We sell robotics kits to schools and hobbyists through dealers, and they keep asking for a desktop palletizing arm: a small servo-driven copy of the machines that stack boxes. Please design one as a kit, 1,500 a year. It has to reach 290 mm from its turning axis to the tool face and carry 100 g including the gripper. At 220 mm out it should take a block from 30 mm above the board to 200 mm. The tool must stay level by itself, whatever the pupil programs. Base and tool each turn half a circle, within a second. Dealers' grippers bolt on with two M3 screws 19 mm apart; some must point at the table, so the buyer should be able to refit the tool drive that way.

It gets screwed to a board with M3 screws, feet within a 110 mm square. Schools have 6 V, 10 A supplies and controllers with ordinary three-pin servo sockets; give the controller board a place to sit. It's used in dry classrooms. Pivots mustn't work loose in 300 hours of lessons, and the kit should survive ten rebuilds by pupils with hand tools and a bench vice. For the parcel, keep the parts under 650 g and no single piece over 220 mm long.

Parts should cost us €60 at most, so a dealer can sell it at about €150. I don't want a pile of tooling to pay off first. We have a small lathe and mill, drill presses, printers, a router and a packing bench. Around us are the usual moulders, foundries, sheet-metal and turning shops, platers and anodisers, and we buy servos, bearings and fasteners from stockists.

## Design

## What 100 g at full stretch asks for

Angles are measured from the rearward horizontal. I allow the upper arm 50.5° to 155.5° and the forearm −12° to 83°. The links are 130 and 138 mm, the shoulder is 14 mm ahead of the base axis and 90 mm up, and the tool face is 55 mm ahead of the wrist. With the forearm level, full reach is 14 + 130 × 0.91 + 138 + 55 = 325 mm.

Estimated masses are 55 g for the upper arm, 45 g each for forearm and wrist, and 40 g for rods and crank. With the load at the tool face they tip the turret by about 0.62 N·m. The whole weight, 6.5 N, acting 39.5 mm from the feet's front edge resists only 0.26 N·m, so the board screws are essential.

## Keeping the lifting servos low

The comparison is at 290 mm reach, with a standard servo rated at 0.54 N·m, half its stall torque.

| Choice | Result |
|---|---|
| Elbow servo at the elbow | Shoulder holds 0.47 N·m, 87% of rating; lead runs up the arm |
| **Elbow servo on the turret, crank and rod** | Shoulder holds 0.21 N·m |
| Servo levels the wrist | Level only if programmed; a standard one raises stall current to 11 A |
| **Two parallelograms level the wrist** | Level without power or program |

The crank sets the forearm's angle to the ground, so the shoulder carries the forearm and load as if they hung at the elbow. That is where the saving comes from. The price is that the two lifting servos limit each other: the angle between upper arm and forearm must stay between 22.5° and 162.5°, and the controller has to enforce it.

## Torque, axis by axis

| Axis | Needed | Rated / stall |
|---|---|---|
| Base | inertia about 0.02 kg·m² | 0.54 / 1.08 N·m |
| Shoulder, full reach | (0.23 × 0.118 + 0.055 × 0.06) × 9.81 = 0.30 N·m | 0.54 / 1.08 |
| Elbow, forearm level | (0.145 × 0.138 + 0.045 × 0.05) × 9.81 = 0.22 N·m | 0.54 / 1.08 |
| Roll, load 20 mm off axis | 0.1 × 9.81 × 0.02 = 0.02 N·m | 0.10 / 0.20 |

Crank and forearm tail are both 40 mm, so the elbow drive is one to one. At the end of the fold the rod's lever shrinks to 40 × sin 18.5° = 12.7 mm. A stalled servo then puts 1.08 / 0.0127 = 85 N in the rod; holding the load takes about 15 N.

## Plates, not mouldings

There are 18 sheet designs. Moulds at perhaps €2,000 each would add €24 to every kit in the first year, against a €60 aim. Laser-cut 2 mm aluminium needs no moulds, takes threads and holds pressed bearings. Steel of that thickness weighs 2.9 times as much. Foot, forearm plate, dog-leg rod and tool disc each serve twice.

| Pieces | Material | Process |
|---|---|---|
| Feet, pedestal, turret sides | aluminium 5052-H32 | laser-cut, bent; leg holes, servo threads and rod seat made after bending |
| Floor plate | aluminium 6061-T6 | laser-cut, bearing seat bored, tapped |
| Shelf, forearm plates | aluminium 6061-T6 | laser-cut, tapped |
| Upper arm plates, crank, rods, triangle, cheeks | aluminium 6061-T6 | laser-cut, bearing seats reamed |
| Clamp ring, hub disc, tool discs | aluminium 6061-T6 | laser-cut |
| Hub | aluminium 6061-T6 | turned, drilled, tapped |
| Idle axle | free-cutting steel 11SMnPb30 | turned from hexagon, blackened |
| Wrist bars | brass C360 | sawn hexagon, drilled, tapped |

The bent pieces are 5052 because their inside radius is only one sheet thickness, where 6061-T6 tends to crack.

## A turntable that spares the servo

Without a bearing of its own, the turret would put the whole 0.62 N·m of tipping on the base servo's 5.9 mm shaft. A 25 × 37 × 7 mm bearing takes it instead. The hub fills its bore. The outer ring sits 1.2 mm deep in the floor plate, and a flat ring with three screws clamps it from below.

The ring works as a spring: a third of a turn past touching gives about 500 N. More would dish the floor plate further and lean the turret sides further apart. A shim of about 0.3 mm in the horn keeps weight off the servo.

## Thirteen bearings and one sliding fit

Screws would wear plain holes oval, so every pivot of the linkage gets a flanged ball bearing: seven with a 3 mm bore and five with 4 mm, besides the turntable's. M4 screws tapped into the forearm plates serve as axles; the near one at the elbow carries two bearings and has a nut as well.

The shoulder and elbow servos face each other across the turret on one axis. Tied rigidly together, their shafts would fight. So the near upper arm plate is screwed to the shoulder horn, while the far plate runs on an idle axle in the elbow horn. Its bearing can slide 1.2 mm either way, and the far side's flange has slots so that it finds the axis.

The drive rod shares a layer with the far upper arm plate. Its dog-leg carries it round the plate's shoulder end, 16 mm in radius, when the crank points backwards.

## Tool end

A micro servo sits on two brass bars between the cheeks. Slots take the bars upright for a forward tool, or level for one that points down. Two discs on the servo's horn carry M3 studs 19 mm apart. There is no further bearing, which saves parts but leaves the gripper's overhang to the micro servo. Whether its output stands that for 300 hours is to be tested; if not, the tool disc needs a bearing.

A downward tool 220 mm out is highest with the forearm at −12°. The wrist is then at 90 + 130 × 0.94 + 138 × 0.21 = 241 mm and the tool face 34 mm lower, at 207 mm, so a gripper that hangs more than 7 mm below it can't bring a block to 200 mm. For downward work the feet need a riser as tall as that hang, which keeps the 7 mm for sag and play; a block 30 mm above the board is then reached with arm/forearm at 139°/54°. The riser's stiffness, its cost and its weight, against the 90 g left, have to be worked out.

## Bought parts and leads

Three standard and one micro servo draw 3 × 2.5 + 1 = 8.5 A if all stall. Each ends in a three-way 2.54 mm plug. Disc horns, bearings, pillars, spacers and screws are stock. The controller bolts to the slotted rear of the shelf and turns with the arm; the roll lead needs an extension to reach it, which is still to be added to the parts.

## Building and repairing it

1. Press the bearings in with a vice and retaining compound.
2. Build the turntable, then the near side with its servo; this side is the datum.
3. Fit the base servo on its shelf.
4. Stack the arm from near to far, and slide the far side in on the idle axle.
5. Add pedestal, feet and wrist. Swing each axis before tightening the far flange and the ears of the elbow and base servos.

The shoulder servo's centre screw is reached through a 6.5 mm hole in the arm. Changing the elbow servo means removing the far side.

## Check against the brief

| Target | Verdict |
|---|---|
| 290 mm reach, 100 g | Met with a forward tool: 325 mm; holding torques below rating |
| 30 to 200 mm high at 220 mm out | Met at the face of a forward tool: arm/forearm at 145°/71° and 96°/6°, inside all limits; with a downward gripper over 7 mm long, missed without the riser and to be tested with it |
| Tool level by itself | Met: each rod is as long as the link it follows |
| Half turns within a second | Base about 0.74 s, roll 0.36 s unloaded; to be tested |
| Tool refitted downward | Met, with the bars at the ends of their slots, 28.6 mm apart as for a forward tool |
| Gripper, two M3 at 19 mm | Met: studs 6 mm proud of the face, for a 2.4 mm nut, one 0.5 mm thread beyond it and a bracket up to 3.1 mm thick |
| Feet within 110 mm square, M3 screws | Met: 79 × 94 mm |
| 6 V, 10 A, three-pin sockets | Met: 8.5 A |
| Place for the controller | Met: two 22 mm slots, 35 mm apart |
| Under 650 g | Met by estimate without the riser: 560 g; with it, to be worked out |
| No piece over 220 mm | Met: forearm plate, 190 mm |
| Dry classrooms | Met: bare aluminium, brass, and zinced or blackened screws suit dry air |
| 300 hours, ten rebuilds | To be tested |
| Hand tools and vice | Met, plus threadlocker and retaining compound |
| 1,500 a year without a pile of tooling | Met: no moulds, only jigs for holes, threads and seats |
| €60 in parts | Not costed; cut sheet, repeated plates and stock hardware serve it, but quotes for 1,500 kits must be added up before release |

Some weak spots stay open. The arm sags without power, so the instructions must have it lowered before switching off. Nothing solid stops the drive rod meeting the upper arm 4° past its limit, or the wrist meeting the table: a stop for the fold has to be drawn, and the controller must keep the wrist up. Threads in 2 mm sheet need light tightening; the instructions must name 1.2 N·m at most for M4 axles and 0.6 N·m for servo ears. In a full stall at the end of the fold, the idle axle depends on its clamping force; its tightening torque has to be worked out for about 85 N, 7.7 mm from the horn.

Open points:

- The riser for downward grippers is not yet in the model that follows; the kit isn't released until it is.

design.py (build123d, millimetres) builds the pieces and their assembly, and ends with product, the parts list, where each made piece names the folder of its shop programs. Its other words: bodies: what moves as one, the first standing still; joins: how the copies of a body hold; joints: a tree, each at 0 in the pose drawn; loops: pins that close a linkage; cables: drawn only; order: each copy with the way it comes from, and how far; show: about six seconds of the product at work; stands: false if it is held, hung or bolted down; mounted: what a wall, door or bench holds; yearly: how many are made in a year; spec: the ratings, loads, sizes and flows of such a product; drives: what moves each axis; tools: tool points with their payload. Part 1 of 2:

FILE: design.py
"""Four-axis palletizing arm kit: 2 mm aluminium plates, four hobby servos, thirteen ball bearings."""
import math

from build123d import *


# ---------------------------------------------------------------- sheet and holes
T = 2.0
BEND_R = 2.0
CORNER_R = 1.5
CLEAR = {2: 2.2, 3: 3.2, 4: 4.4}
TAP_DRILL = {2: 1.6, 3: 2.5, 4: 3.3}
PITCH = {1.6: 0.35, 2: 0.4, 2.5: 0.45, 3: 0.5, 4: 0.7}
LEAD_IN = 0.3
DRILL_ANGLE = 118

# ---------------------------------------------------------------- bearings: bore, outside, width, inner ring, flange, its thickness, corner
F683 = dict(bore=3, outside=7, width=3, inner=4.3, flange=8.1, lip=0.8, corner=0.1)
F684 = dict(bore=4, outside=9, width=4, inner=5.6, flange=10.3, lip=1.0, corner=0.1)
B6805 = dict(bore=25, outside=37, width=7, inner=28.8, flange=0, lip=0, corner=0.3)
SHIELD_SINK = 0.2
PRESS = 0.01  # seats are reamed this much under the bearing (N7)
SEAT3, SEAT4 = F683["outside"] - PRESS, F684["outside"] - PRESS
PROUD3, PROUD4 = (b["width"] - b["lip"] - T for b in (F683, F684))
SHIM = 0.5
SHIM_D = {3: 5, 4: 6}

# ---------------------------------------------------------------- standard servo; z = 0 is the ears' seat, the shaft points along +z
SERVO_L, SERVO_W = 40.4, 19.8
SERVO_MID = 10.1
SERVO_BOTTOM, SERVO_TOP = -30.2, 7.5
SERVO_SEAMS = (-26.5, -4)
SERVO_BOSS_D, SERVO_BOSS_TOP = 13, 9
GEAR_COVER_L, GEAR_COVER_W, GEAR_COVER_H = 23, 17.5, 1.2
EAR_L, EAR_W, EAR_T = 54, 18.8, 2.5
EAR_HOLES = (48, 10)  # standard-size servo mounting pattern; the plates are tapped M4
RIB_W, RIB_H = 1.4, 2
CASE_SCREWS, CASE_SCREW_SINK, CASE_SCREW_L = (35.6, 15), 1.2, 20
BOOT_L, BOOT_W, BOOT_H, BOOT_Z = 3, 5.5, 4, -26.5
SPLINE = dict(teeth=25, tip=5.9, root=5.4)  # 25T servo spline
SPLINE_TOP, SPLINE_THREAD = 12.4, 7
JOURNAL = 4  # the output's length inside the case
WINDOW = (41, 20.5)
RIB_NOTCH = (52, 2.2)

# ---------------------------------------------------------------- stock 25T disc horn: 20 mm, four M3 on a 14 mm circle
HORN_D, HORN_T, HORN_PCD = 20, 2.5, 14
HORN_HUB_D, HORN_H, HORN_WEB = 9, 4.5, 1.5
SPLINE_GRIP = 0.02  # a horn's socket is this much under its spline: a push fit without play
HORN_FACE = SPLINE_TOP + HORN_WEB
HORN_ACCESS_D = 6.5

# ---------------------------------------------------------------- micro servo; z = 0 is the ears' seat
MICRO_L, MICRO_W, MICRO_MID = 22.8, 12.2, 5.3  # the largest MG90S case
MICRO_BOTTOM, MICRO_TOP, MICRO_SEAMS = -16.3, 4.5, (-12.5, -1.5)
MICRO_EAR_L, MICRO_EAR_T, MICRO_HOLES = 32.3, 2, 28  # micro servo mounting pattern
MICRO_BOSS_TOP, MICRO_IDLER_D, MICRO_IDLER_TOP = 10, 5.5, 7.5
MICRO_SPLINE = dict(teeth=20, tip=4.8, root=4.4)  # 20T servo spline
MICRO_SPLINE_TOP, MICRO_THREAD = 14, 5
MICRO_LEAD_Z = -13.5
MICRO_HORN_L, MICRO_HORN_W, MICRO_HORN_T, MICRO_HUB_D, MICRO_HUB_Z = 24, 5, 2, 7, 10.5
MICRO_HORN_HOLES = 18
DISC_D, DISC_BORE, DISC_STUDS = 26, 7.2, 19
DISC_SLOT_R, DISC_SLOT = 8.3, (5.4, CLEAR[2])  # four radial slots for a gripper's own screws
DISC_Z = 11
MICRO_HORN_Z = DISC_Z + T

# ---------------------------------------------------------------- screws (head diameter, height, key) and nuts (across flats, height)
CAP = {2: (3.8, 2, 1.5), 3: (5.5, 3, 2.5), 4: (7, 4, 3)}
BUTTON = {3: (5.7, 1.65, 2)}  # horn centre screws: low heads leave room for a key between the arm plates
PAN = {2: (4, 1.6), 2.5: (5, 2.1)}
NUT = {2: (4, 1.6), 3: (5.5, 2.4), 4: (7, 3.2)}
LOCK_NUT_H = 4

# ---------------------------------------------------------------- standoffs and spacers
HEX_AF, HEX_CHAMFER = 4.7, 0.3
HEX_CORNERS = HEX_AF / math.cos(math.radians(30))
POST_L, FOREARM_GAP = 10, 18
STANDOFF_THREAD, STANDOFF_DRILL = 7.5, 10.5
SPACER_D, SPACER_L, LONG_SPACER_L = 5, 2, 5
ELBOW_SPACER_L = 1.5  # keeps the triangle's nuts 1.5 clear of the forearm's screw heads
IDLE_AF, IDLE_THREAD_L, IDLE_RELIEF = 5, 6, (2.3, 1.3)
IDLE_CORNERS = IDLE_AF / math.cos(math.radians(30))
IDLE_JOURNAL_D, IDLE_FLOAT, IDLE_NOSE = 2.98, 1.2, 0.5  # the idle bearing slides this far either way, so the two servo shafts aren't tied together
IDLE_SPLAY = 0.5  # more journal, as the clamp ring dishes the floor plate and the sides lean apart

# ---------------------------------------------------------------- base
BASE_L = 40
PEDESTAL_W, PEDESTAL_H, PEDESTAL_HEM = 40, 15.5, 3
PEDESTAL_SLOT = (12, 15, 11)  # through each bend: length, from y, down to z
BASE_SCREW_X, BASE_SCREW_Z = 13, 7.5
BASE_WINDOW_W, BASE_WINDOW_TOP, BASE_WINDOW_Y = 9, 9, 30
FOOT_H = 11.5
FOOT_SOLE = [(20, 26), (32, 36), (39.5, 36), (39.5, 47), (17, 47), (11, 39)]
TOE_SLOT_AT, TOE_SLOT = (29, 41.5), (12, 3.5)  # for M3 screws into the table
HUB_SCREWS = 12  # square pattern
HUB_FLANGE_D, HUB_FLANGE_T, HUB_SHORT, HUB_FIT = 28, 1.5, 0.2, 0.01  # a k5 seat, short so that the disc clamps the ring
HORN_PLAY = 0.1
RING_D, RING_BORE, RING_LUG_R, RING_SCREW_R = 44, 30.5, 4, 24
RECESS, RECESS_D, RECESS_LEAD_IN = 1.2, B6805["outside"] - PRESS, 0.2  # the outer ring's bored seat (K7)
FLOOR_BORE = 33.5
HUB_DISC_Z = PEDESTAL_H + LONG_SPACER_L
BEARING_Z = HUB_DISC_Z + T
BEARING_TOP = BEARING_Z + B6805["width"]
RING_Z = BEARING_Z - T
FLOOR_Z = BEARING_TOP - RECESS
DECK = FLOOR_Z + T
SHELF_Z = DECK + POST_L
HORN_SHIM = 0.3  # chosen so that the base servo carries no weight
BASE_HORN_Z = SHELF_Z + T - HORN_FACE - HORN_SHIM

# ---------------------------------------------------------------- turret
FLOOR_L, FLOOR_W, FLOOR_CLIP = 72, 51, (6, 8)
FLOOR_HOLES = (31, 14.5)
FRONT_POST, REAR_POST = (-32, 13), (25, 10)  # the front pair
POSTS = [(x, side * y) for x, y in (FRONT_POST, REAR_POST) for side in (-1, 1)]
RING_SCREWS = [(RING_SCREW_R * math.cos(a), RING_SCREW_R * math.sin(a)) for a in (0, math.tau / 3, -math.tau / 3)]
FLANGE_SCREW_X, FLANGE_SCREW_Y, FLANGE_EDGE = (-21.5, 17), 22, 17.5
FAR_FLANGE_SLOT = 4.6  # lets the far side find the shoulder's axis
SHELF_FRONT, SHELF_REAR, SHELF_W, SHELF_CLIP = -40, 69, 44, 3
SHELF_HOLES = [(x, y) for x in (35, 64) for y in (-12, 12)]
SHELF_SLOT_AT, SHELF_SLOT = (51, 17.5), (22, 3)
SHELF_WINDOWS = [(34, 10, 5), (54.5, 22, 12)]  # middle, length, width
TURRET_H, CROWN_X, CROWN_R = 113, -16.5, 20.5
SIDE_FOOT = (-29, 24)
SIDE_REAR = [(SIDE_FOOT[1], 37), (31, 43), (31, 76)]
SIDE_FRONT = [(CROWN_X, TURRET_H - CROWN_R, CROWN_R), (-43, 86.5), (-43, 57.5), (SIDE_FOOT[0], 42.5)]
NEAR_LUG = [(22.5, 90.5), (22.5, 104.5), (7, 104.5)]
FAR_CLIP = [(18.5, 97)]
SIDE_HOLES = [(28, 74.5), (28, 46), (-39.5, 61)]
SIDE_SLOT_AT, SIDE_SLOT = (28, 63), (12.5, 3.2)
TIE_SLOT_AT, TIE_SLOT = (-21.5, 58.5), (12, 5.5)
SIDE_WINDOW_X, SIDE_WINDOW_W, SIDE_WINDOW_TOP = -2.5, 24, 44.5
SERVO_TILT = -32

# ---------------------------------------------------------------- linkage; outline nodes are corners (x, y) or round ends (x, y, radius)
SHOULDER = (-14, 90)
UPPER_ARM, FOREARM, CRANK = 130, 138, 40
TAIL_ANGLE = 4
REAR_ARM, FRONT_ARM = (31, 9), (-27, 16.5)
EYE_R = 5.5
TAIL = (CRANK * math.cos(math.radians(TAIL_ANGLE)), CRANK * math.sin(math.radians(TAIL_ANGLE)))
UPPER_OUTLINE = [(0, 0, 16), (19, -8.5), (40, -4), (83, -4), (UPPER_ARM, 0, 9), (83, 18.5), (40, 21), (17, 19.5)]
UPPER_WINDOW_AT, UPPER_WINDOW, UPPER_WINDOW_TILT = (56.5, 9.5), (34, 11), -2
UPPER_STANDOFFS = [(23, 12), (81, 2)]
FOREARM_OUTLINE = [(-FOREARM, 0, 6.5), (-45, 2.5), (-24, 2.5), (0, 0, 7), (18.5, 0.5), (27, 0.5), (*TAIL, EYE_R), (24.5, 13), (14.5, 21.5), (-33, 21.5)]
FOREARM_WINDOW = (20.5, 5.5)
FOREARM_WINDOWS = [(-113, 3.2, 7.5), (-86, 6.8, 7.5), (-11, 16, 0)]  # x, y, tilt
FOREARM_STANDOFFS = [(-68, 9), (-31, 15.5), TAIL]
CRANK_OUTLINE = [(0, 0, 11), (12, -7), (CRANK, 0, EYE_R), (12, 7)]
DOG_LEG_OUTLINE = [(0, 0, EYE_R), (5, -5.2), (24, -12.5), (34, -12.5), (UPPER_ARM, 0, EYE_R), (121, 1.2), (35, -6.3), (25, -6.3), (7, 0.6)]
FRONT_ROD_OUTLINE = [(0, 0, EYE_R), (10, -2.7), (FOREARM - 10, -2.7), (FOREARM, 0, EYE_R), (FOREARM - 7, 3.5), (7, 3.5)]
TRIANGLE_OUTLINE = [(0, 0, 7.5), (9, -1), (*REAR_ARM, 5), (*FRONT_ARM, 5), (-21, 9.5), (-9, 2.5)]
TRIANGLE_WINDOW = [(8.5, 3), (25, 8), (25, 11), (8.5, 12.5)]
BAR_X, BAR_LOW = -34, -12.8
BAR_OFFSET = 0.3  # each bar's M2 thread lies this far toward the servo, so that its corner clears the case
BAR_PITCH = MICRO_HOLES + 2 * BAR_OFFSET
BARS = [(BAR_X, BAR_LOW), (BAR_X, BAR_LOW + BAR_PITCH)]
CHEEK_BACK = [(-4.5, -16.5), (-3.5, -9), (0, 0, 7.5), (-7.5, 5.5), (-10.5, 5.5)]
CHEEK_FRONT = [(-38, 20), (-38, 12), (-33, 8.5), (-33, -6.5), (-39.5, -9.5), (-39.5, -16.5)]
NEAR_CHEEK_TOP = [(-22, 12), (*FRONT_ARM, 4)]
FAR_CHEEK_TOP = [(-28, 15), (-31, 20)]
CHEEK_WINDOW_FRONT = [(-25, 8), (-28.5, 8)]
NEAR_CHEEK_WINDOW = [(-28.5, -9), (-10, -9), (-10, -4)]
FAR_CHEEK_WINDOW = [(-28.5, -11), (-15, -11), (-8.5, -7.5), (-8.5, -5)]
CHEEK_SLOT = 5.2
CHEEK_SLOTS = [(BAR_X - 1, BAR_LOW, 0), (BAR_X + BAR_PITCH - 3, BAR_LOW, 0), (BAR_X, BAR_LOW + BAR_PITCH - 0.5, 90)]  # x, y, tilt

# ---------------------------------------------------------------- layers across the arm: the y of each plate's near face
PIVOT_GAP = PROUD4 + SHIM
ROD_GAP = PROUD3 + SPACER_L
ARM_GAP = FOREARM_GAP + 2 * (T + PIVOT_GAP)
HORN_Y = (PIVOT_GAP + FOREARM_GAP + 5 * T + SHIM + LONG_SPACER_L + 2 * PROUD3) / 2
Y_UPPER = (-HORN_Y, -HORN_Y + T + ARM_GAP)
Y_FOREARM = (Y_UPPER[0] + T + PIVOT_GAP, Y_UPPER[1] - PIVOT_GAP - T)
Y_MIDDLE = (Y_UPPER[0] + Y_UPPER[1] + T) / 2
Y_CRANK = HORN_Y - T
Y_DRIVE_ROD = Y_FOREARM[1] + T + SHIM + PROUD3
Y_TRIANGLE = Y_UPPER[0] - F684["lip"] - ELBOW_SPACER_L - PROUD4 - T
Y_REAR_ROD = Y_TRIANGLE - ROD_GAP - T
Y_FRONT_ROD = Y_TRIANGLE - SHIM - PROUD3 - T
SIDE_Y = HORN_Y + HORN_FACE
CHEEK_SPACER_L = Y_UPPER[0] - (Y_FRONT_ROD + T + PROUD3)
IDLE_COLLAR_L = HORN_Y - (Y_UPPER[1] + T + PROUD3) - IDLE_FLOAT
IDLE_L = IDLE_COLLAR_L + F683["width"] + 2 * IDLE_FLOAT + IDLE_SPLAY + IDLE_NOSE

# ---------------------------------------------------------------- pose: angles from +x toward +z
ARM_ANGLE, FOREARM_ANGLE = 65.5, 18
SHOULDER_RANGE, ELBOW_RANGE = (-15, 90), (-30, 65)
FOLD_RANGE = (-115, 25)  # elbow minus shoulder; the drive rod would meet the upper arm 4 degrees beyond the upper end

# ---------------------------------------------------------------- leads
CORE_D = 1.3
PLUG_L, PLUG_W, PLUG_T, PLUG_PITCH = 14, 7.9, 2.6, 2.54  # three-way servo plug
PLUGS = {"base": (-50, -185, 180), "shoulder": (-82, -157, -45), "elbow": (-36, -152, -80), "roll": (-212, 78, 130)}  # x, y, heading

ON_BASE = (Align.CENTER, Align.CENTER, Align.MIN)
HANGING = (Align.CENTER, Align.CENTER, Align.MAX)


# ================================================================ sketches
def reach(origin, angle, point):
    """A point of a link that lies at origin, turned by angle."""
    c, s = math.cos(math.radians(angle)), math.sin(math.radians(angle))
    return (origin[0] + point[0] * c - point[1] * s, origin[1] + point[0] * s + point[1] * c)


def outline(nodes, corner=CORNER_R, sharp=()):
    """A face drawn counter-clockwise through corners (x, y) and tangent round the ends (x, y, radius)."""
    ring = [(*node, 0)[:3] for node in nodes]
    sides = []
    for a, b in zip(ring, ring[1:] + ring[:1]):
        heading = math.atan2(b[1] - a[1], b[0] - a[0]) + math.asin((a[2] - b[2]) / math.dist(a[:2], b[:2]))
        sides.append(math.degrees(heading) - 90)
    with BuildSketch(mode=Mode.PRIVATE) as face:
        with BuildLine():
            for k, (a, b) in enumerate(zip(ring, ring[1:] + ring[:1])):
                Line(reach(a, sides[k], (a[2], 0)), reach(b, sides[k], (b[2], 0)))
                if a[2]:
                    CenterArc(a[:2], a[2], sides[k - 1], (sides[k] - sides[k - 1]) % 360)
        make_face()
        corners = [node for node in nodes if len(node) == 2 and node not in sharp]
        fillet([v for v in face.vertices() if any(math.dist((v.X, v.Y), c) < 0.01 for c in corners)], corner)
    return face.sketch


def spline(teeth, tip, root, grip=0.0):
    """The corners of a servo spline."""
    return [reach((0, 0), 180 * k / teeth, (((root if k % 2 else tip) - grip) / 2, 0)) for k in range(2 * teeth)]


def ear_holes(origin, angle):
    return [reach(origin, angle, (SERVO_MID + i * EAR_HOLES[0] / 2, j * EAR_HOLES[1] / 2)) for i in (-1, 1) for j in (-1, 1)]


def horn_holes(origin=(0, 0), angle=0):
    return [reach(origin, angle + 90 * k, (HORN_PCD / 2, 0)) for k in range(4)]


def servo_window(origin, angle):
    """The opening for a standard servo, with notches for the ribs on its ears."""
    with BuildSketch(mode=Mode.PRIVATE) as window:
        with Locations(Location(reach(origin, angle, (SERVO_MID, 0)), angle)):
            RectangleRounded(*WINDOW, 0.8)
            SlotOverall(*RIB_NOTCH)
    return window.sketch


def holes(points, d):
    """Through holes, square to the sheet."""
    with Locations(*points):
        Hole(d / 2)


def seats(points, d, near=True):
    """Reamed bearing seats, with a lead-in on the face that the bearing enters by."""
    with Locations(*[Pos(x, y, T) if near else Pos(x, y) * Rot(180, 0, 0) for x, y in points]):
        CounterSinkHole(d / 2, d / 2 + LEAD_IN, counter_sink_angle=90)


HUB_HOLES = [(i * HUB_SCREWS / 2, j * HUB_SCREWS / 2) for i in (-1, 1) for j in (-1, 1)]
DISC_SCREWS = [(side * MICRO_HORN_HOLES / 2, 0) for side in (-1, 1)]
FLANGE_SCREWS = [(x, side * FLANGE_SCREW_Y) for side in (-1, 1) for x in FLANGE_SCREW_X]
ELBOW = reach(SHOULDER, ARM_ANGLE, (UPPER_ARM, 0))
WRIST = reach(ELBOW, FOREARM_ANGLE, (-FOREARM, 0))
CRANK_ANGLE = FOREARM_ANGLE + TAIL_ANGLE
CRANK_PIN, TAIL_PIN = reach(SHOULDER, FOREARM_ANGLE, TAIL), reach(ELBOW, FOREARM_ANGLE, TAIL)
LUG_PIN, REAR_PIN = reach(SHOULDER, 0, REAR_ARM), reach(ELBOW, 0, REAR_ARM)
FRONT_PIN, CHEEK_PIN = reach(ELBOW, 0, FRONT_ARM), reach(WRIST, 0, FRONT_ARM)


# ================================================================ base
def make_foot():
    """An angle with two splayed toes; its upright lies against the pedestal."""
    wall = PEDESTAL_W / 2
    with BuildPart() as foot:
        with BuildSketch(Plane.YZ) as angle:
            Polygon((wall, 0), (FOOT_SOLE[0][1], 0), (FOOT_SOLE[0][1], T), (wall + T, T), (wall + T, FOOT_H), (wall, FOOT_H), align=None)
            fillet(angle.vertices().sort_by_distance((wall, 0))[0], BEND_R + T)
            fillet(angle.vertices().sort_by_distance((wall + T, T))[0], BEND_R)
        extrude(amount=BASE_L / 2, both=True)
        fillet(foot.edges().filter_by(Axis.Y).group_by(Axis.Z)[-1], CORNER_R)
        sole = FOOT_SOLE + [(-x, y) for x, y in reversed(FOOT_SOLE)]
        extrude(outline(sole, sharp=(sole[0], sole[-1])), T)
        with BuildSketch():
            with Locations(TOE_SLOT_AT, (-TOE_SLOT_AT[0], TOE_SLOT_AT[1])):
                SlotOverall(*TOE_SLOT)
        extrude(amount=T, mode=Mode.SUBTRACT)
        with BuildSketch(Plane.XZ):
            RectangleRounded(BASE_WINDOW_W, 2 * BASE_WINDOW_TOP, 1)
        extrude(amount=-BASE_WINDOW_Y, mode=Mode.SUBTRACT)
        with Locations(Plane.XZ):
            holes([(side * BASE_SCREW_X, BASE_SCREW_Z) for side in (-1, 1)], CLEAR[3])
    return foot.part


def make_pedestal():
    """A channel, open side down."""
    with BuildPart() as pedestal:
        with BuildSketch(Plane.YZ):
            RectangleRounded(PEDESTAL_W, 2 * PEDESTAL_H, BEND_R + T)
            RectangleRounded(PEDESTAL_W - 2 * T, 2 * (PEDESTAL_H - T), BEND_R, mode=Mode.SUBTRACT)
        extrude(amount=BASE_L / 2, both=True)
        split(bisect_by=Plane.XY.offset(PEDESTAL_HEM))
        with BuildSketch(Plane.XZ):
            RectangleRounded(BASE_WINDOW_W, 2 * BASE_WINDOW_TOP, 1)
        extrude(amount=PEDESTAL_W, both=True, mode=Mode.SUBTRACT)
        length, inner, low = PEDESTAL_SLOT
        with Locations((0, 0, low)), GridLocations(0, PEDESTAL_W, 1, 2):
            Box(length, PEDESTAL_W - 2 * inner, PEDESTAL_H, align=ON_BASE, mode=Mode.SUBTRACT)
        holes(HUB_HOLES, CLEAR[3])
        holes([(0, 0)], HORN_ACCESS_D)  # reaches the base servo's centre screw
        with Locations(Plane.XZ):
            holes([(side * BASE_SCREW_X, BASE_SCREW_Z) for side in (-1, 1)], CLEAR[3])
    return pedestal.part


def make_hub_disc():
    """Clamps the turntable bearing's inner ring from below"""
    with BuildPart() as disc:
        Cylinder(HUB_FLANGE_D / 2, T, align=ON_BASE)
        holes(HUB_HOLES + horn_holes(), CLEAR[3])
        holes([(0, 0)], HORN_ACCESS_D)
    return disc.part


def make_hub():
    """Fills the turntable bearing and centres the base servo's horn; z = 0 is the flange's seat."""
    spigot = B6805["width"] - HUB_SHORT
    with BuildPart() as hub:
        Cylinder((B6805["bore"] + HUB_FIT) / 2, spigot, align=HANGING)
        Cylinder(HUB_FLANGE_D / 2, HUB_FLANGE_T, align=ON_BASE)
        with Locations((0, 0, BASE_HORN_Z - BEARING_TOP)):
            Cylinder((HORN_D + HORN_PLAY) / 2, spigot, align=ON_BASE, mode=Mode.SUBTRACT)
        rims = hub.edges().filter_by(GeomType.CIRCLE).group_by(Axis.Z)
        chamfer(rims[0] + rims[-1], LEAD_IN)
        holes([(0, 0)], HORN_ACCESS_D)
        holes(horn_holes(), CLEAR[3])
        holes(HUB_HOLES, 3)
    return hub.part


# ================================================================ turret
def make_clamp_ring():
    """A flat spring under the outer ring: its screws go a third of a turn past touching and no further, for about 500 N in all."""
    with BuildPart() as ring:
        with BuildSketch() as rim:
            Circle(RING_D / 2)
            with PolarLocations(RING_SCREW_R - RING_LUG_R / 2, len(RING_SCREWS)):
                SlotCenterToCenter(RING_LUG_R, 2 * RING_LUG_R)
            fillet([v for v in rim.vertices() if abs(math.hypot(v.X, v.Y) - RING_D / 2) < 0.01], 1)
            Circle(RING_BORE / 2, mode=Mode.SUBTRACT)
        extrude(amount=T)
        holes(RING_SCREWS, CLEAR[3])
    return ring.part


def make_floor_plate():
    x, y = FLOOR_L / 2, FLOOR_W / 2
    half = [(x - FLOOR_CLIP[0], -y), (x, FLOOR_CLIP[1] - y), (x, y - FLOOR_CLIP[1]), (x - FLOOR_CLIP[0], y)]
    with BuildPart() as floor:
        extrude(outline(half + [(-u, -v) for u, v in half], 1), T)
        holes([(0, 0)], FLOOR_BORE)
        Cylinder(RECESS_D / 2, RECESS, align=ON_BASE, mode=Mode.SUBTRACT)
        chamfer(floor.edges().filter_by(GeomType.CIRCLE).group_by(Axis.Z)[0].sort_by(SortBy.RADIUS)[-1], RECESS_LEAD_IN)
        holes(POSTS + FLANGE_SCREWS + [(FLOOR_HOLES[0], side * FLOOR_HOLES[1]) for side in (-1, 1)], CLEAR[3])
        holes(RING_SCREWS, 3)
    return floor.part


def make_shelf():
    """Holds the base servo; its slotted end takes the buyer's controller."""
    y, c = SHELF_W / 2, SHELF_CLIP
    edge = [(SHELF_FRONT, c - y), (SHELF_FRONT + c, -y), (SHELF_REAR - c, -y), (SHELF_REAR, c - y)]
    with BuildPart() as shelf:
        with BuildSketch():
            add(outline(edge + [(u, -v) for u, v in reversed(edge)], 1))
            add(servo_window((0, 0), 180), mode=Mode.SUBTRACT)
            with Locations(SHELF_SLOT_AT, (SHELF_SLOT_AT[0], -SHELF_SLOT_AT[1])):
                SlotOverall(*SHELF_SLOT, mode=Mode.SUBTRACT)
            for middle, length, width in SHELF_WINDOWS:
                with Locations((middle, 0)):
                    RectangleRounded(length, width, CORNER_R, mode=Mode.SUBTRACT)
        extrude(amount=T)
        holes(POSTS + SHELF_HOLES, CLEAR[3])
        holes(ear_holes((0, 0), 180), 4)
    return shelf.part


def side_plate(top, side, pivots, slot=0):
    """A turret side where it stands, side = -1 near and 1 far, with its flange bent inward; the servo's holes are tapped after bending, measured from the flange."""
    bend_top, outer, inner = DECK + BEND_R + T, side * SIDE_Y, side * (SIDE_Y - T)
    wall = Plane.XZ.offset(-outer)
    root = [(x, bend_top) for x in SIDE_FOOT]
    *screws, ring_screw = [(x, y) for x, y in FLANGE_SCREWS + RING_SCREWS[1:] if y * side > 0]
    with BuildPart() as plate:
        with BuildSketch(wall):
            add(outline(root + SIDE_REAR + top + SIDE_FRONT, sharp=root))
            add(servo_window(SHOULDER, SERVO_TILT), mode=Mode.SUBTRACT)
            with Locations(SIDE_SLOT_AT):
                SlotOverall(*SIDE_SLOT, rotation=90, mode=Mode.SUBTRACT)
            with Locations(TIE_SLOT_AT):
                RectangleRounded(*TIE_SLOT, CORNER_R, mode=Mode.SUBTRACT)
        extrude(amount=side * T)
        with BuildSketch(Plane.YZ.offset(SIDE_FOOT[0])):
            with Locations((inner - side * BEND_R, bend_top)):
                Circle(BEND_R + T)
                Circle(BEND_R, mode=Mode.SUBTRACT)
                Rectangle(SIDE_Y, SIDE_Y, align=(Align.MIN if side > 0 else Align.MAX, Align.MAX), mode=Mode.INTERSECT)
            with Locations((side * FLANGE_EDGE, DECK)):
                Rectangle(SIDE_Y - T - BEND_R - FLANGE_EDGE, T, align=(Align.MIN if side > 0 else Align.MAX, Align.MIN))
        extrude(amount=SIDE_FOOT[1] - SIDE_FOOT[0])
        with BuildSketch(wall):
            with Locations((SIDE_WINDOW_X, DECK)):
                RectangleRounded(SIDE_WINDOW_W, 2 * (SIDE_WINDOW_TOP - DECK), CORNER_R)
        extrude(amount=side * (SIDE_Y - FLOOR_W / 2), mode=Mode.SUBTRACT)
        with Locations(wall):
            holes(SIDE_HOLES, CLEAR[3])
            holes(ear_holes(SHOULDER, SERVO_TILT), 4)
        if pivots:
            with Locations(wall.offset(-T)):
                seats(pivots, SEAT3)
        with BuildSketch(Plane.XY.offset(DECK)):
            if slot:
                with Locations(*screws):
                    SlotOverall(slot, CLEAR[3])
                with Locations((ring_screw[0], ring_screw[1] - side * FLANGE_EDGE / 2)):
                    RectangleRounded(slot, FLANGE_EDGE + CLEAR[3], CORNER_R)  # slides in past the clamp ring's screw
            else:
                with Locations(*screws, ring_screw):
                    Circle(CLEAR[3] / 2)
        extrude(amount=T, mode=Mode.SUBTRACT)
    return plate.part


def make_near_side():
    return side_plate(NEAR_LUG, -1, [LUG_PIN])


def make_far_side():
    return side_plate(FAR_CLIP, 1, [], FAR_FLANGE_SLOT)


def make_idle_axle():
    """The elbow horn's centre screw, with a journal for the upper arm's idle bearing; z = 0 is the horn's face"""
    neck, relief = IDLE_RELIEF
    with BuildPart() as axle:
        Cylinder(IDLE_CORNERS / 2 + 0.02, IDLE_COLLAR_L, align=ON_BASE)
        chamfer(axle.edges().filter_by(GeomType.CIRCLE), HEX_CHAMFER + 0.02)
        with BuildSketch():
            RegularPolygon(IDLE_AF / 2, 6, major_radius=False)
        extrude(amount=IDLE_COLLAR_L, mode=Mode.INTERSECT)
        Cylinder(IDLE_JOURNAL_D / 2, IDLE_L, align=ON_BASE)
        Cylinder(neck / 2, relief, align=HANGING)
        with Locations((0, 0, -relief)):
            Cylinder(3 / 2, IDLE_THREAD_L - relief, align=HANGING)
        ends = axle.edges().filter_by(GeomType.CIRCLE).sort_by(Axis.Z)
        chamfer([ends[0], ends[-1]], IDLE_NOSE)
    return axle.part


# ================================================================ links
def upper_arm_blank():
    with BuildSketch(mode=Mode.PRIVATE) as blank:
        add(outline(UPPER_OUTLINE, 8))
        with Locations(UPPER_WINDOW_AT):
            RectangleRounded(*UPPER_WINDOW, CORNER_R, rotation=UPPER_WINDOW_TILT, mode=Mode.SUBTRACT)
    return blank.sketch


def make_near_upper_arm():
    with BuildPart() as plate:
        extrude(upper_arm_blank(), T)
        holes(UPPER_STANDOFFS + horn_holes(), CLEAR[3])
        holes([(0, 0)], HORN_ACCESS_D)
        seats([(UPPER_ARM, 0)], SEAT4)
    return plate.part


def make_far_upper_arm():
    with BuildPart() as plate:
        extrude(upper_arm_blank(), T)
        holes(UPPER_STANDOFFS, CLEAR[3])
        seats([(0, 0)], SEAT3)  # idle bearing
        seats([(UPPER_ARM, 0)], SEAT4, near=False)
    return plate.part


def make_crank():
    with BuildPart() as crank:
        extrude(outline(CRANK_OUTLINE, 3), T)
        holes(horn_holes(), CLEAR[3])
        holes([(0, 0)], HORN_ACCESS_D)
        seats([(CRANK, 0)], SEAT3, near=False)
    return crank.part


def make_dog_leg_rod():
    """The elbow's drive rod and the rear levelling rod."""
    with BuildPart() as rod:
        extrude(outline(DOG_LEG_OUTLINE), T)
        holes([(0, 0)], CLEAR[3])
        for near in (True, False):
            seats([(UPPER_ARM, 0)], SEAT3, near)
    return rod.part


def make_front_rod():
    with BuildPart() as rod:
        extrude(outline(FRONT_ROD_OUTLINE), T)
        seats([(0, 0), (FOREARM, 0)], SEAT3)
    return rod.part


def make_triangle():
    with BuildPart() as triangle:
        extrude(outline(TRIANGLE_OUTLINE), T)
        extrude(outline(TRIANGLE_WINDOW, 0.8), T, mode=Mode.SUBTRACT)
        holes([REAR_ARM, FRONT_ARM], CLEAR[3])
        seats([(0, 0)], SEAT4)
    return triangle.part


def make_forearm_plate():
    """The origin is the elbow; the tail points along +x."""
    with BuildPart() as plate:
        with BuildSketch():
            add(outline(FOREARM_OUTLINE, 4))
            with Locations(*[Location((x, y), tilt) for x, y, tilt in FOREARM_WINDOWS]):
                RectangleRounded(*FOREARM_WINDOW, CORNER_R, mode=Mode.SUBTRACT)
        extrude(amount=T)
        holes(FOREARM_STANDOFFS, CLEAR[3])
        holes([(0, 0), (-FOREARM, 0)], 4)  # tapped for the axles; 1.2 N m at most, half of what strips the sheet
    return plate.part


def cheek_blank(top, window):
    """The slots take the bars upright or level, for a tool that points forward or down."""
    with BuildSketch(mode=Mode.PRIVATE) as blank:
        add(outline(CHEEK_BACK + top + CHEEK_FRONT))
        add(outline(window + CHEEK_WINDOW_FRONT, 1), mode=Mode.SUBTRACT)
        with Locations(*[Location((x, y), tilt) for x, y, tilt in CHEEK_SLOTS]):
            SlotOverall(CHEEK_SLOT, CLEAR[3], mode=Mode.SUBTRACT)
    return blank.sketch


def make_near_cheek():
    with BuildPart() as cheek:
        extrude(cheek_blank(NEAR_CHEEK_TOP, NEAR_CHEEK_WINDOW), T)
        holes([FRONT_ARM], CLEAR[3])
        seats([(0, 0)], SEAT4)
    return cheek.part


def make_far_cheek():
    with BuildPart() as cheek:
        extrude(cheek_blank(FAR_CHEEK_TOP, FAR_CHEEK_WINDOW), T)
        seats([(0, 0)], SEAT4, near=False)
    return cheek.part


def make_tool_disc():
    with BuildPart() as disc:
        Cylinder(DISC_D / 2, T, align=ON_BASE)
        holes([(0, 0)], DISC_BORE)
        holes([(0, side * DISC_STUDS / 2) for side in (-1, 1)], CLEAR[3])
        holes(DISC_SCREWS, CLEAR[2])
        with BuildSketch():
            with PolarLocations(DISC_SLOT_R, 4, start_angle=45):
                SlotOverall(*DISC_SLOT)
        extrude(amount=T, mode=Mode.SUBTRACT)
    return disc.part


# ================================================================ standoffs and spacers: all but the wrist bar are stock parts
def standoff(length, cross_hole=False):
    """A hexagon with an M3 thread in each end; the shortest is tapped through, the longest stays solid in the middle."""
    with BuildPart() as post:
        Cylinder(HEX_CORNERS / 2 + 0.02, length, align=ON_BASE)
        chamfer(post.edges().filter_by(GeomType.CIRCLE), HEX_CHAMFER + 0.02)
        with BuildSketch():
            RegularPolygon(HEX_AF / 2, 6, major_radius=False)
        extrude(amount=length, mode=Mode.INTERSECT)
        core = TAP_DRILL[3] / 2
        point = core / math.tan(math.radians(DRILL_ANGLE / 2))
        with Locations(Pos(), Pos(0, 0, length) * Rot(180, 0, 0)):
            Cylinder(3 / 2, STANDOFF_THREAD, align=ON_BASE, mode=Mode.SUBTRACT)
            Cylinder(core, STANDOFF_DRILL - point, align=ON_BASE, mode=Mode.SUBTRACT)
            with Locations((0, 0, STANDOFF_DRILL - point)):
                Cone(core, 0, point, align=ON_BASE, mode=Mode.SUBTRACT)
        if cross_hole:
            with Locations(Plane.XZ):
                holes([(BAR_OFFSET, length / 2)], 2)
    return post.part


def make_shelf_standoff():
    return standoff(POST_L)


def make_forearm_standoff():
    return standoff(FOREARM_GAP)


def make_arm_standoff():
    return standoff(ARM_GAP)


def make_wrist_bar():
    """Joins the cheeks and takes one ear of the micro servo."""
    return standoff(ARM_GAP, cross_hole=True)


def sleeve(outside, bore, length):
    with BuildPart() as tube:
        Cylinder(outside / 2, length, align=ON_BASE)
        holes([(0, 0)], bore)
    return tube.part


def make_spacer():
    return sleeve(SPACER_D, CLEAR[3], SPACER_L)


def make_long_spacer():
    return sleeve(SPACER_D, CLEAR[3], LONG_SPACER_L)


def make_cheek_spacer():
    return sleeve(SPACER_D, CLEAR[3], CHEEK_SPACER_L)


# ================================================================ bought
def seams(length, width, middle, heights):
    """The lines where a servo's three case sections meet."""
    with BuildSketch(*[Plane.XY.offset(z) for z in heights], mode=Mode.PRIVATE) as lines:
        with Locations((middle, 0)):
            Rectangle(length + 1, width + 1)
            RectangleRounded(length - 0.5, width - 0.5, 1, mode=Mode.SUBTRACT)
    return lines.sketch


CASE_SCREW_AT = [(SERVO_MID + i * CASE_SCREWS[0] / 2, j * CASE_SCREWS[1] / 2) for i in (-1, 1) for j in (-1, 1)]
CASE_SCREW_Z = SERVO_BOTTOM + CASE_SCREW_SINK


def make_servo_case():
    with BuildPart() as case:
        with BuildSketch(Plane.XY.offset(SERVO_BOTTOM)):
            with Locations((SERVO_MID, 0)):
                RectangleRounded(SERVO_L, SERVO_W, 1.2)
        extrude(amount=SERVO_TOP - SERVO_BOTTOM)
        chamfer(case.edges().group_by(Axis.Z)[0] + case.edges().group_by(Axis.Z)[-1], 0.6)
        extrude(seams(SERVO_L, SERVO_W, SERVO_MID, SERVO_SEAMS), 0.3, mode=Mode.SUBTRACT)
        with BuildSketch():
            with Locations((SERVO_MID, 0)):
                RectangleRounded(EAR_L, EAR_W, CORNER_R)
                with GridLocations(*EAR_HOLES, 2, 2):
                    Circle(CLEAR[4] / 2, mode=Mode.SUBTRACT)
                with GridLocations(EAR_L, EAR_HOLES[1], 2, 2):
                    Rectangle(EAR_L - EAR_HOLES[0], EAR_T, mode=Mode.SUBTRACT)
        extrude(amount=-EAR_T)
        with BuildSketch(Plane.XZ):
            with Locations((SERVO_MID, 0)):
                Trapezoid(RIB_NOTCH[0] - 2, RIB_H, 22, align=(Align.CENTER, Align.MIN))
        extrude(amount=RIB_W / 2, both=True)
        with BuildSketch(Plane.XY.offset(SERVO_TOP)):
            Circle(GEAR_COVER_W / 2)
            Rectangle(GEAR_COVER_L, GEAR_COVER_W, align=(Align.MIN, Align.CENTER))
        extrude(amount=GEAR_COVER_H)
        chamfer(case.edges().group_by(Axis.Z)[-1], GEAR_COVER_H / 2)
        with Locations((0, 0, SERVO_TOP)):
            Cylinder(SERVO_BOSS_D / 2, SERVO_BOSS_TOP - SERVO_TOP, align=ON_BASE)
        with Locations((0, 0, SERVO_BOSS_TOP)):
            Cylinder(SPLINE["tip"] / 2 + 0.1, JOURNAL, align=HANGING, mode=Mode.SUBTRACT)
        with Locations((SERVO_MID - SERVO_L / 2, 0, BOOT_Z)):
            Box(2 * BOOT_L, BOOT_W, BOOT_H)
        with Locations(*[(x, y, CASE_SCREW_Z) for x, y in CASE_SCREW_AT]):
            Cylinder(PAN[2][0] / 2 + 0.1, CASE_SCREW_SINK, align=HANGING, mode=Mode.SUBTRACT)
            Cylinder(1, CASE_SCREW_L + 2, align=ON_BASE, mode=Mode.SUBTRACT)
    return case.part


def output_shaft(teeth, boss_top, top, screw, thread):
    with BuildPart() as shaft:
        with Locations((0, 0, boss_top)):
            Cylinder(teeth["tip"] / 2 + 0.05, JOURNAL, align=HANGING)
        with BuildSketch(Plane.XY.offset(boss_top)):
            Polygon(*spline(**teeth), align=None)
        extrude(amount=top - boss_top)
        with Locations((0, 0, top)):
            Cylinder(screw / 2, thread, align=HANGING, mode=Mode.SUBTRACT)
    return shaft.part


def make_servo_output():
    return output_shaft(SPLINE, SERVO_BOSS_TOP, SPLINE_TOP, 3, SPLINE_THREAD)


def make_disc_horn():
    """z = 0 is the face that the driven plate lies on; the servo comes from -z."""
    with BuildPart() as horn:
        Cylinder(HORN_D / 2, HORN_T, align=HANGING)
        Cylinder(HORN_HUB_D / 2, HORN_H, align=HANGING)
        rims = horn.edges().filter_by(GeomType.CIRCLE).group_by(Axis.Z)
        chamfer(rims[0] + rims[-1], LEAD_IN)
        with BuildSketch(Plane.XY.offset(-HORN_H)):
            Polygon(*spline(**SPLINE, grip=SPLINE_GRIP), align=None)
        extrude(amount=HORN_H - HORN_WEB, mode=Mode.SUBTRACT)
        holes([(0, 0)], CLEAR[3])
        holes(horn_holes(), 3)
    return horn.part


def make_micro_case():
    with BuildPart() as case:
        with BuildSketch(Plane.XY.offset(MICRO_BOTTOM)):
            with Locations((MICRO_MID, 0)):
                RectangleRounded(MICRO_L, MICRO_W, 0.8)
        extrude(amount=MICRO_TOP - MICRO_BOTTOM)
        extrude(seams(MICRO_L, MICRO_W, MICRO_MID, MICRO_SEAMS), 0.3, mode=Mode.SUBTRACT)
        with BuildSketch():
            with Locations((MICRO_MID, 0)):
                RectangleRounded(MICRO_EAR_L, MICRO_W, 0.8)
                with GridLocations(MICRO_HOLES, 0, 2, 1):
                    Circle(CLEAR[2] / 2, mode=Mode.SUBTRACT)
        extrude(amount=MICRO_EAR_T)
        Cylinder(MICRO_W / 2 - 0.1, MICRO_BOSS_TOP, align=ON_BASE)
        with Locations((MICRO_W / 2, 0)):
            Cylinder(MICRO_IDLER_D / 2, MICRO_IDLER_TOP, align=ON_BASE)
        with Locations((0, 0, MICRO_BOSS_TOP)):
            Cylinder(MICRO_SPLINE["tip"] / 2 + 0.1, JOURNAL, align=HANGING, mode=Mode.SUBTRACT)
    return case.part


def make_micro_output():
    return output_shaft(MICRO_SPLINE, MICRO_BOSS_TOP, MICRO_SPLINE_TOP, 2.5, MICRO_THREAD)


def make_micro_horn():
    """The two-armed horn that comes with the micro servo; its outer holes are opened for M2."""
    with BuildPart() as horn:
        with BuildSketch(Plane.XY.offset(MICRO_HORN_Z)):
            SlotOverall(MICRO_HORN_L, MICRO_HORN_W)
        extrude(amount=MICRO_HORN_T)
        with Locations((0, 0, MICRO_HUB_Z)):
            Cylinder(MICRO_HUB_D / 2, MICRO_HORN_Z + MICRO_HORN_T - MICRO_HUB_Z, align=ON_BASE)
        with BuildSketch():
            Polygon(*spline(**MICRO_SPLINE, grip=SPLINE_GRIP), align=None)
        extrude(amount=MICRO_SPLINE_TOP, mode=Mode.SUBTRACT)
        holes([(0, 0)], 2.7)
        holes(DISC_SCREWS, CLEAR[2])
    return horn.part


def make_inner_ring(bore, outside, width, inner, flange, lip, corner):
    """z = 0 is the seat of a flanged bearing's flange; a plain one stands on z = 0."""
    with BuildPart() as ring:
        with Locations((0, 0, lip or width)):
            Cylinder(inner / 2, width, align=HANGING)
        holes([(0, 0)], bore)
        chamfer([e for e in ring.edges().filter_by(GeomType.CIRCLE) if e.radius < bore / 2 + 0.01], corner)
    return ring.part


def make_outer_ring(bore, outside, width, inner, flange, lip, corner):
    """With its two shields, which lie below the faces of the rings; balls and cage are left out"""
    top = lip or width
    with BuildPart() as ring:
        with Locations((0, 0, top)):
            Cylinder(outside / 2, width, align=HANGING)
        rims = ring.edges().filter_by(GeomType.CIRCLE).sort_by(Axis.Z)
        chamfer(rims[0] if flange else rims, corner)
        if flange:
            Cylinder(flange / 2, lip, align=ON_BASE)
        with Locations((0, 0, top), (0, 0, top - width)):
            Cylinder((outside - 0.55 * (inner - bore)) / 2, 2 * SHIELD_SINK, mode=Mode.SUBTRACT)
        holes([(0, 0)], inner + 0.1)
    return ring.part


def make_cap_screw(d, length):
    head, high, key = CAP[d]
    with BuildPart() as screw:
        Cylinder(head / 2, high, align=ON_BASE)
        Cylinder(d / 2, length, align=HANGING)
        rims = screw.edges().filter_by(GeomType.CIRCLE).sort_by(Axis.Z)
        chamfer([rims[0], rims[-1]], d / 10)
        with BuildSketch(Plane.XY.offset(high)):
            RegularPolygon(key / 2, 6, major_radius=False)
        extrude(amount=-0.55 * high, mode=Mode.SUBTRACT)
    return screw.part


def make_button_screw(d, length):
    head, high, key = BUTTON[d]
    with BuildPart() as screw:
        Cylinder(head / 2, high, align=ON_BASE)
        fillet(screw.edges().sort_by(Axis.Z)[-1], 0.8 * high)
        Cylinder(d / 2, length, align=HANGING)
        with BuildSketch(Plane.XY.offset(high)):
            RegularPolygon(key / 2, 6, major_radius=False)
        extrude(amount=-0.65 * high, mode=Mode.SUBTRACT)
    return screw.part


def make_pan_screw(d, length):
    head, high = PAN[d]
    with BuildPart() as screw:
        Cylinder(head / 2, high, align=ON_BASE)
        fillet(screw.edges().sort_by(Axis.Z)[-1], high / 2)
        Cylinder(d / 2, length, align=HANGING)
        with BuildSketch(Plane.XY.offset(high)):
            Rectangle(head / 2, d / 4)
            Rectangle(d / 4, head / 2)
        extrude(amount=-0.6 * high, mode=Mode.SUBTRACT)
    return screw.part


def make_nut(d, locking=False):
    flats, high = NUT[d]
    with BuildPart() as nut:
        Cylinder(flats / math.sqrt(3) + 0.02, high, align=ON_BASE)
        chamfer(nut.edges().filter_by(GeomType.CIRCLE), flats / 14)
        with BuildSketch():
            RegularPolygon(flats / 2, 6, major_radius=False)
        extrude(amount=high, mode=Mode.INTERSECT)
        if locking:
            Cylinder(flats / 2 - 0.15, LOCK_NUT_H, align=ON_BASE)
            chamfer(nut.edges().sort_by(Axis.Z)[-1], 0.4)
        holes([(0, 0)], d)
    return nut.part


def make_shim(d, thick=SHIM):
    return sleeve(SHIM_D[d], d + 0.1, thick)


def make_plug():
    """The lead enters at x = 0."""
    with BuildPart() as plug:
        Box(PLUG_L, PLUG_W, PLUG_T, align=(Align.MIN, Align.CENTER, Align.MIN))
        chamfer(plug.edges().filter_by(Axis.X).group_by(Axis.Z)[-1], 0.5)  # keys it in its socket
        with Locations((PLUG_L, 0, PLUG_T / 2)), GridLocations(0, PLUG_PITCH, 1, 3):
            Box(PLUG_L * 0.8, 1, 1, mode=Mode.SUBTRACT)
        with Locations((PLUG_L / 2, 0, PLUG_T)), GridLocations(0, PLUG_PITCH, 1, 3):
            Box(PLUG_L / 4, 1.5, 1, mode=Mode.SUBTRACT)
    return plug.part


# ================================================================ places
def upright(point, y, angle=0):
    """A plate in the arm's plane, with its near face at y."""
    return Pos(point[0], y + T, point[1]) * Rot(90, 0, 0) * Rot(0, 0, angle)


def across(point, y, way, angle=0):
    """On a pivot at y, with z toward the far (1) or the near side (-1)."""
    return Plane((point[0], y, point[1]), x_dir=(math.cos(math.radians(angle)), 0, math.sin(math.radians(angle))), z_dir=(0, way, 0)).location


def level(point, z, way=1, angle=0):
    """At height z, with z up (1) or down (-1)."""
    return Plane((*point, z), x_dir=(math.cos(math.radians(angle)), math.sin(math.radians(angle)), 0), z_dir=(0, 0, way)).location


SERVO_AT = [level((0, 0), SHELF_Z + T, -1, 180), across(SHOULDER, -SIDE_Y, 1, SERVO_TILT), across(SHOULDER, SIDE_Y, -1, SERVO_TILT)]
OUTPUT_AT = [level((0, 0), SHELF_Z + T, -1), across(SHOULDER, -SIDE_Y, 1, ARM_ANGLE), across(SHOULDER, SIDE_Y, -1, CRANK_ANGLE)]
HORN_AT = [level((0, 0), BASE_HORN_Z, -1), *[at * Pos(0, 0, HORN_FACE) for at in OUTPUT_AT[1:]]]
ROLL_AXIS = (WRIST[0] + BAR_X - HEX_AF / 2, Y_MIDDLE, WRIST[1] + BAR_LOW + BAR_PITCH / 2 - MICRO_MID)
MICRO_AT = Plane(ROLL_AXIS, x_dir=(0, 0, 1), z_dir=(-1, 0, 0)).location
OUTER_DISC_Z = MICRO_HORN_Z + LOCK_NUT_H
STUD_AT = [MICRO_AT * Pos(0, side * DISC_STUDS / 2) for side in (-1, 1)]
FLIP = Rot(180, 0, 0)
ARM_POSTS = [reach(SHOULDER, ARM_ANGLE, p) for p in UPPER_STANDOFFS]
FOREARM_POSTS = [reach(ELBOW, FOREARM_ANGLE, p) for p in FOREARM_STANDOFFS]
WRIST_BARS = [reach(WRIST, 0, p) for p in BARS]
BASE_SCREWS = [((x, BASE_SCREW_Z), side) for side in (-1, 1) for x in (-BASE_SCREW_X, BASE_SCREW_X)]

# Each flanged bearing: its place, the plate that it is pressed into, that plate's body, and the body of its screw.
SMALL_BEARINGS = [
    (across(LUG_PIN, -SIDE_Y, -1), "Near side-1", "turret", "rear rod"),
    (across(REAR_PIN, Y_REAR_ROD, -1), "Dog-leg rod-1", "rear rod", "triangle"),
    (across(FRONT_PIN, Y_FRONT_ROD, -1), "Front rod-1", "front rod", "triangle"),
    (across(CHEEK_PIN, Y_FRONT_ROD, -1), "Front rod-1", "front rod", "wrist"),
    (across(CRANK_PIN, HORN_Y, 1), "Crank-1", "crank", "drive rod"),
    (across(TAIL_PIN, Y_DRIVE_ROD + T, 1), "Dog-leg rod-2", "drive rod", "forearm"),
    (across(SHOULDER, Y_UPPER[1], -1), "Far upper arm-1", "upper arm", "crank"),
]
PIVOT_BEARINGS = [
    (across(ELBOW, Y_TRIANGLE, -1), "Triangle-1", "triangle", "forearm"),
    (across(ELBOW, Y_UPPER[0], -1), "Near upper arm-1", "upper arm", "forearm"),
    (across(ELBOW, Y_UPPER[1] + T, 1), "Far upper arm-1", "upper arm", "forearm"),
    (across(WRIST, Y_UPPER[0], -1), "Near cheek-1", "wrist", "forearm"),
    (across(WRIST, Y_UPPER[1] + T, 1), "Far cheek-1", "wrist", "forearm"),
]
ON_SMALL = [row[0] * Pos(0, 0, F683["lip"]) for row in SMALL_BEARINGS]
UNDER_SMALL = [at * FLIP * Pos(0, 0, F683["width"]) for at in ON_SMALL]
ON_PIVOT = [row[0] * Pos(0, 0, F684["lip"]) for row in PIVOT_BEARINGS]
UNDER_PIVOT = [at * FLIP * Pos(0, 0, F684["width"]) for at in ON_PIVOT]

if __name__ == "__main__":
    foot, horn, rod, forearm, disc = make_foot(), make_disc_horn(), make_dog_leg_rod(), make_forearm_plate(), make_tool_disc()

    post, forearm_post, arm_post, bar = make_shelf_standoff(), make_forearm_standoff(), make_arm_standoff(), make_wrist_bar()
    spacer, long_spacer, shim, rod_shim, plug = make_spacer(), make_long_spacer(), make_shim(4), make_shim(3), make_plug()
    case, output = make_servo_case(), make_servo_output()
    nut, lock_nut, m2_nut = make_nut(3), make_nut(3, locking=True), make_nut(2)
    small_outer, small_inner, pivot_outer, pivot_inner = make_outer_ring(**F683), make_inner_ring(**F683), make_outer_ring(**F684), make_inner_ring(**F684)
    m3 = {length: make_cap_screw(3, length) for length in (6, 8, 10, 12, 14, 16)}
    m4 = {length: make_cap_screw(4, length) for length in (8, 16)}
    m2, case_screw, centre_screw = make_cap_screw(2, 6), make_pan_screw(2, CASE_SCREW_L), make_button_screw(3, 6)

    assembly = Compound(children=[
        *[Rot(0, 0, angle) * foot for angle in (180, 0)],  # Foot
        make_pedestal(),  # Pedestal-1
        *[across(p, side * (PEDESTAL_W / 2 + T), side) * m3[8] for p, side in BASE_SCREWS],  # Screw M3x8
        *[across(p, side * (PEDESTAL_W / 2 - T), -side) * nut for p, side in BASE_SCREWS],  # Nut
        *[level(p, PEDESTAL_H) * long_spacer for p in HUB_HOLES],  # Long spacer
        *[level(p, PEDESTAL_H - T, -1) * m3[14] for p in HUB_HOLES],  # Screw M3x14
        Pos(0, 0, HUB_DISC_Z) * make_hub_disc(),  # Hub disc-1
        *[level(p, HUB_DISC_Z, -1) * m3[12] for p in horn_holes()],  # Screw M3x12
        Pos(0, 0, BEARING_TOP) * make_hub(),  # Hub-1
        Pos(0, 0, BEARING_Z) * make_inner_ring(**B6805),  # Turntable inner ring-1
        Pos(0, 0, BEARING_Z) * make_outer_ring(**B6805),  # Turntable outer ring-1
        Pos(0, 0, RING_Z) * make_clamp_ring(),  # Clamp ring-1
        *[level(p, RING_Z, -1) * m3[16] for p in RING_SCREWS],  # Screw M3x16
        level(RING_SCREWS[0], DECK) * nut,  # Nut-5
        Pos(0, 0, FLOOR_Z) * make_floor_plate(),  # Floor plate-1
        *[level(p, DECK) * post for p in POSTS],  # Shelf standoff
        *[level(p, FLOOR_Z, -1) * m3[6] for p in POSTS],  # Screw M3x6
        *[level(p, SHELF_Z + T) * m3[6] for p in POSTS],  # Screw M3x6
        Pos(0, 0, SHELF_Z) * make_shelf(),  # Shelf-1
        make_near_side(),  # Near side-1
        make_far_side(),  # Far side-1
        *[level(p, FLOOR_Z, -1) * m3[8] for p in FLANGE_SCREWS],  # Screw M3x8
        *[level(p, DECK + T) * nut for p in FLANGE_SCREWS],  # Nut

        *[at * case for at in SERVO_AT],  # Servo case
        *[at * output for at in OUTPUT_AT],  # Servo output
        *[at * level(p, CASE_SCREW_Z, -1) * case_screw for at in SERVO_AT for p in CASE_SCREW_AT],  # Case screw
        *[at * level(p, -EAR_T, -1) * m4[8] for at in SERVO_AT for p in ear_holes((0, 0), 0)],  # Screw M4x8
        OUTPUT_AT[0] * Pos(0, 0, SPLINE_TOP) * make_shim(3, HORN_SHIM),  # Horn shim-1
        *[at * horn for at in HORN_AT],  # Disc horn
        *[at * centre_screw for at in HORN_AT[:2]],  # Centre screw
        *[at * level(p, T) * m3[6] for at in HORN_AT[1:] for p in horn_holes()],  # Screw M3x6

        upright(SHOULDER, Y_UPPER[0], ARM_ANGLE) * make_near_upper_arm(),  # Near upper arm-1
        upright(SHOULDER, Y_UPPER[1], ARM_ANGLE) * make_far_upper_arm(),  # Far upper arm-1
        *[across(p, Y_UPPER[0] + T, 1) * arm_post for p in ARM_POSTS],  # Arm standoff
        *[across(p, y, way) * m3[8] for y, way in ((Y_UPPER[0], -1), (Y_UPPER[1] + T, 1)) for p in ARM_POSTS],  # Screw M3x8
        upright(SHOULDER, Y_CRANK, CRANK_ANGLE) * make_crank(),  # Crank-1
        HORN_AT[2] * make_idle_axle(),  # Idle axle-1

        *[upright(ELBOW, y, FOREARM_ANGLE) * forearm for y in Y_FOREARM],  # Forearm plate
        *[across(p, Y_FOREARM[0] + T, 1) * forearm_post for p in FOREARM_POSTS],  # Forearm standoff
        *[across(p, Y_FOREARM[0], -1) * m3[8] for p in FOREARM_POSTS],  # Screw M3x8
        *[across(p, Y_FOREARM[1] + T, 1) * m3[8] for p in FOREARM_POSTS[:2]],  # Screw M3x8
        upright(ELBOW, Y_TRIANGLE) * make_triangle(),  # Triangle-1
        upright(LUG_PIN, Y_REAR_ROD, ARM_ANGLE) * rod,  # Dog-leg rod-1
        upright(CRANK_PIN, Y_DRIVE_ROD, ARM_ANGLE) * rod,  # Dog-leg rod-2
        upright(CHEEK_PIN, Y_FRONT_ROD, FOREARM_ANGLE) * make_front_rod(),  # Front rod-1

        *[row[0] * small_outer for row in SMALL_BEARINGS],  # Small outer ring
        *[row[0] * small_inner for row in SMALL_BEARINGS],  # Small inner ring
        *[row[0] * pivot_outer for row in PIVOT_BEARINGS],  # Pivot outer ring
        *[row[0] * pivot_inner for row in PIVOT_BEARINGS],  # Pivot inner ring
        UNDER_PIVOT[0] * make_shim(4, ELBOW_SPACER_L),  # Elbow spacer-1
        *[at * shim for at in UNDER_PIVOT[1:]],  # Pivot shim
        ON_PIVOT[0] * m4[16],  # Screw M4x16-1
        across(ELBOW, Y_FOREARM[0] + T, 1) * make_nut(4),  # Axle nut-1
        *[at * m4[8] for at in ON_PIVOT[2:]],  # Screw M4x8
        *[at * spacer for at in UNDER_SMALL[:2]],  # Spacer
        UNDER_SMALL[3] * make_cheek_spacer(),  # Cheek spacer-1
        UNDER_SMALL[4] * long_spacer,  # Long spacer-5
        *[UNDER_SMALL[k] * rod_shim for k in (2, 5)],  # Rod shim
        *[at * m3[12] for at in ON_SMALL[:2]],  # Screw M3x12
        ON_SMALL[2] * m3[8],  # Screw M3x8-18
        ON_SMALL[3] * m3[16],  # Screw M3x16-4
        ON_SMALL[4] * m3[14],  # Screw M3x14-5
        ON_SMALL[5] * m3[10],  # Screw M3x10-1
        across(LUG_PIN, Y_REAR_ROD + T, 1) * lock_nut,  # Lock nut-1
        across(REAR_PIN, Y_TRIANGLE + T, 1) * lock_nut,  # Lock nut-2
        across(CHEEK_PIN, Y_UPPER[0] + T, 1) * lock_nut,  # Lock nut-3
        across(FRONT_PIN, Y_TRIANGLE + T, 1) * nut,  # Nut-10
        across(CRANK_PIN, Y_DRIVE_ROD, -1) * nut,  # Nut-11

        upright(WRIST, Y_UPPER[0]) * make_near_cheek(),  # Near cheek-1
        upright(WRIST, Y_UPPER[1]) * make_far_cheek(),  # Far cheek-1
        *[across(p, Y_UPPER[0] + T, 1, angle) * bar for p, angle in zip(WRIST_BARS, (90, -90))],  # Wrist bar
        *[across(p, y, way) * m3[8] for y, way in ((Y_UPPER[0], -1), (Y_UPPER[1] + T, 1)) for p in WRIST_BARS],  # Screw M3x8
        MICRO_AT * make_micro_case(),  # Micro servo case-1
        MICRO_AT * make_micro_output(),  # Micro servo output-1
        *[MICRO_AT * Pos(MICRO_MID + side * MICRO_HOLES / 2, 0, MICRO_EAR_T) * m2 for side in (-1, 1)],  # Screw M2x6
        MICRO_AT * make_micro_horn(),  # Micro horn-1
        MICRO_AT * Pos(0, 0, MICRO_HORN_Z + MICRO_HORN_T) * make_pan_screw(2.5, 5),  # Horn screw-1
        *[MICRO_AT * Pos(0, 0, z) * disc for z in (DISC_Z, OUTER_DISC_Z)],  # Tool disc
        *[MICRO_AT * level(p, DISC_Z, -1) * m2 for p in DISC_SCREWS],  # Screw M2x6
        *[MICRO_AT * level(p, MICRO_HORN_Z + MICRO_HORN_T) * m2_nut for p in DISC_SCREWS],  # Disc nut
        *[at * level((0, 0), DISC_Z, -1) * m3[14] for at in STUD_AT],  # Screw M3x14
        *[at * Pos(0, 0, MICRO_HORN_Z) * lock_nut for at in STUD_AT],  # Lock nut
        *[at * Pos(0, 0, OUTER_DISC_Z + T) * nut for at in STUD_AT],  # Nut
        *[level((x, y), 0, 1, heading) * plug for x, y, heading in PLUGS.values()],  # Plug
    ])


# ================================================================ product
def copies(name, *numbers):
    return [f"{name}-{n}" for n in numbers]


def xyz(point, y):
    return [point[0], y, point[1]]


def tapped(d, start, end):
    return {"male": False, "d": d, "pitch": PITCH[d], "from": list(start), "to": list(end)}
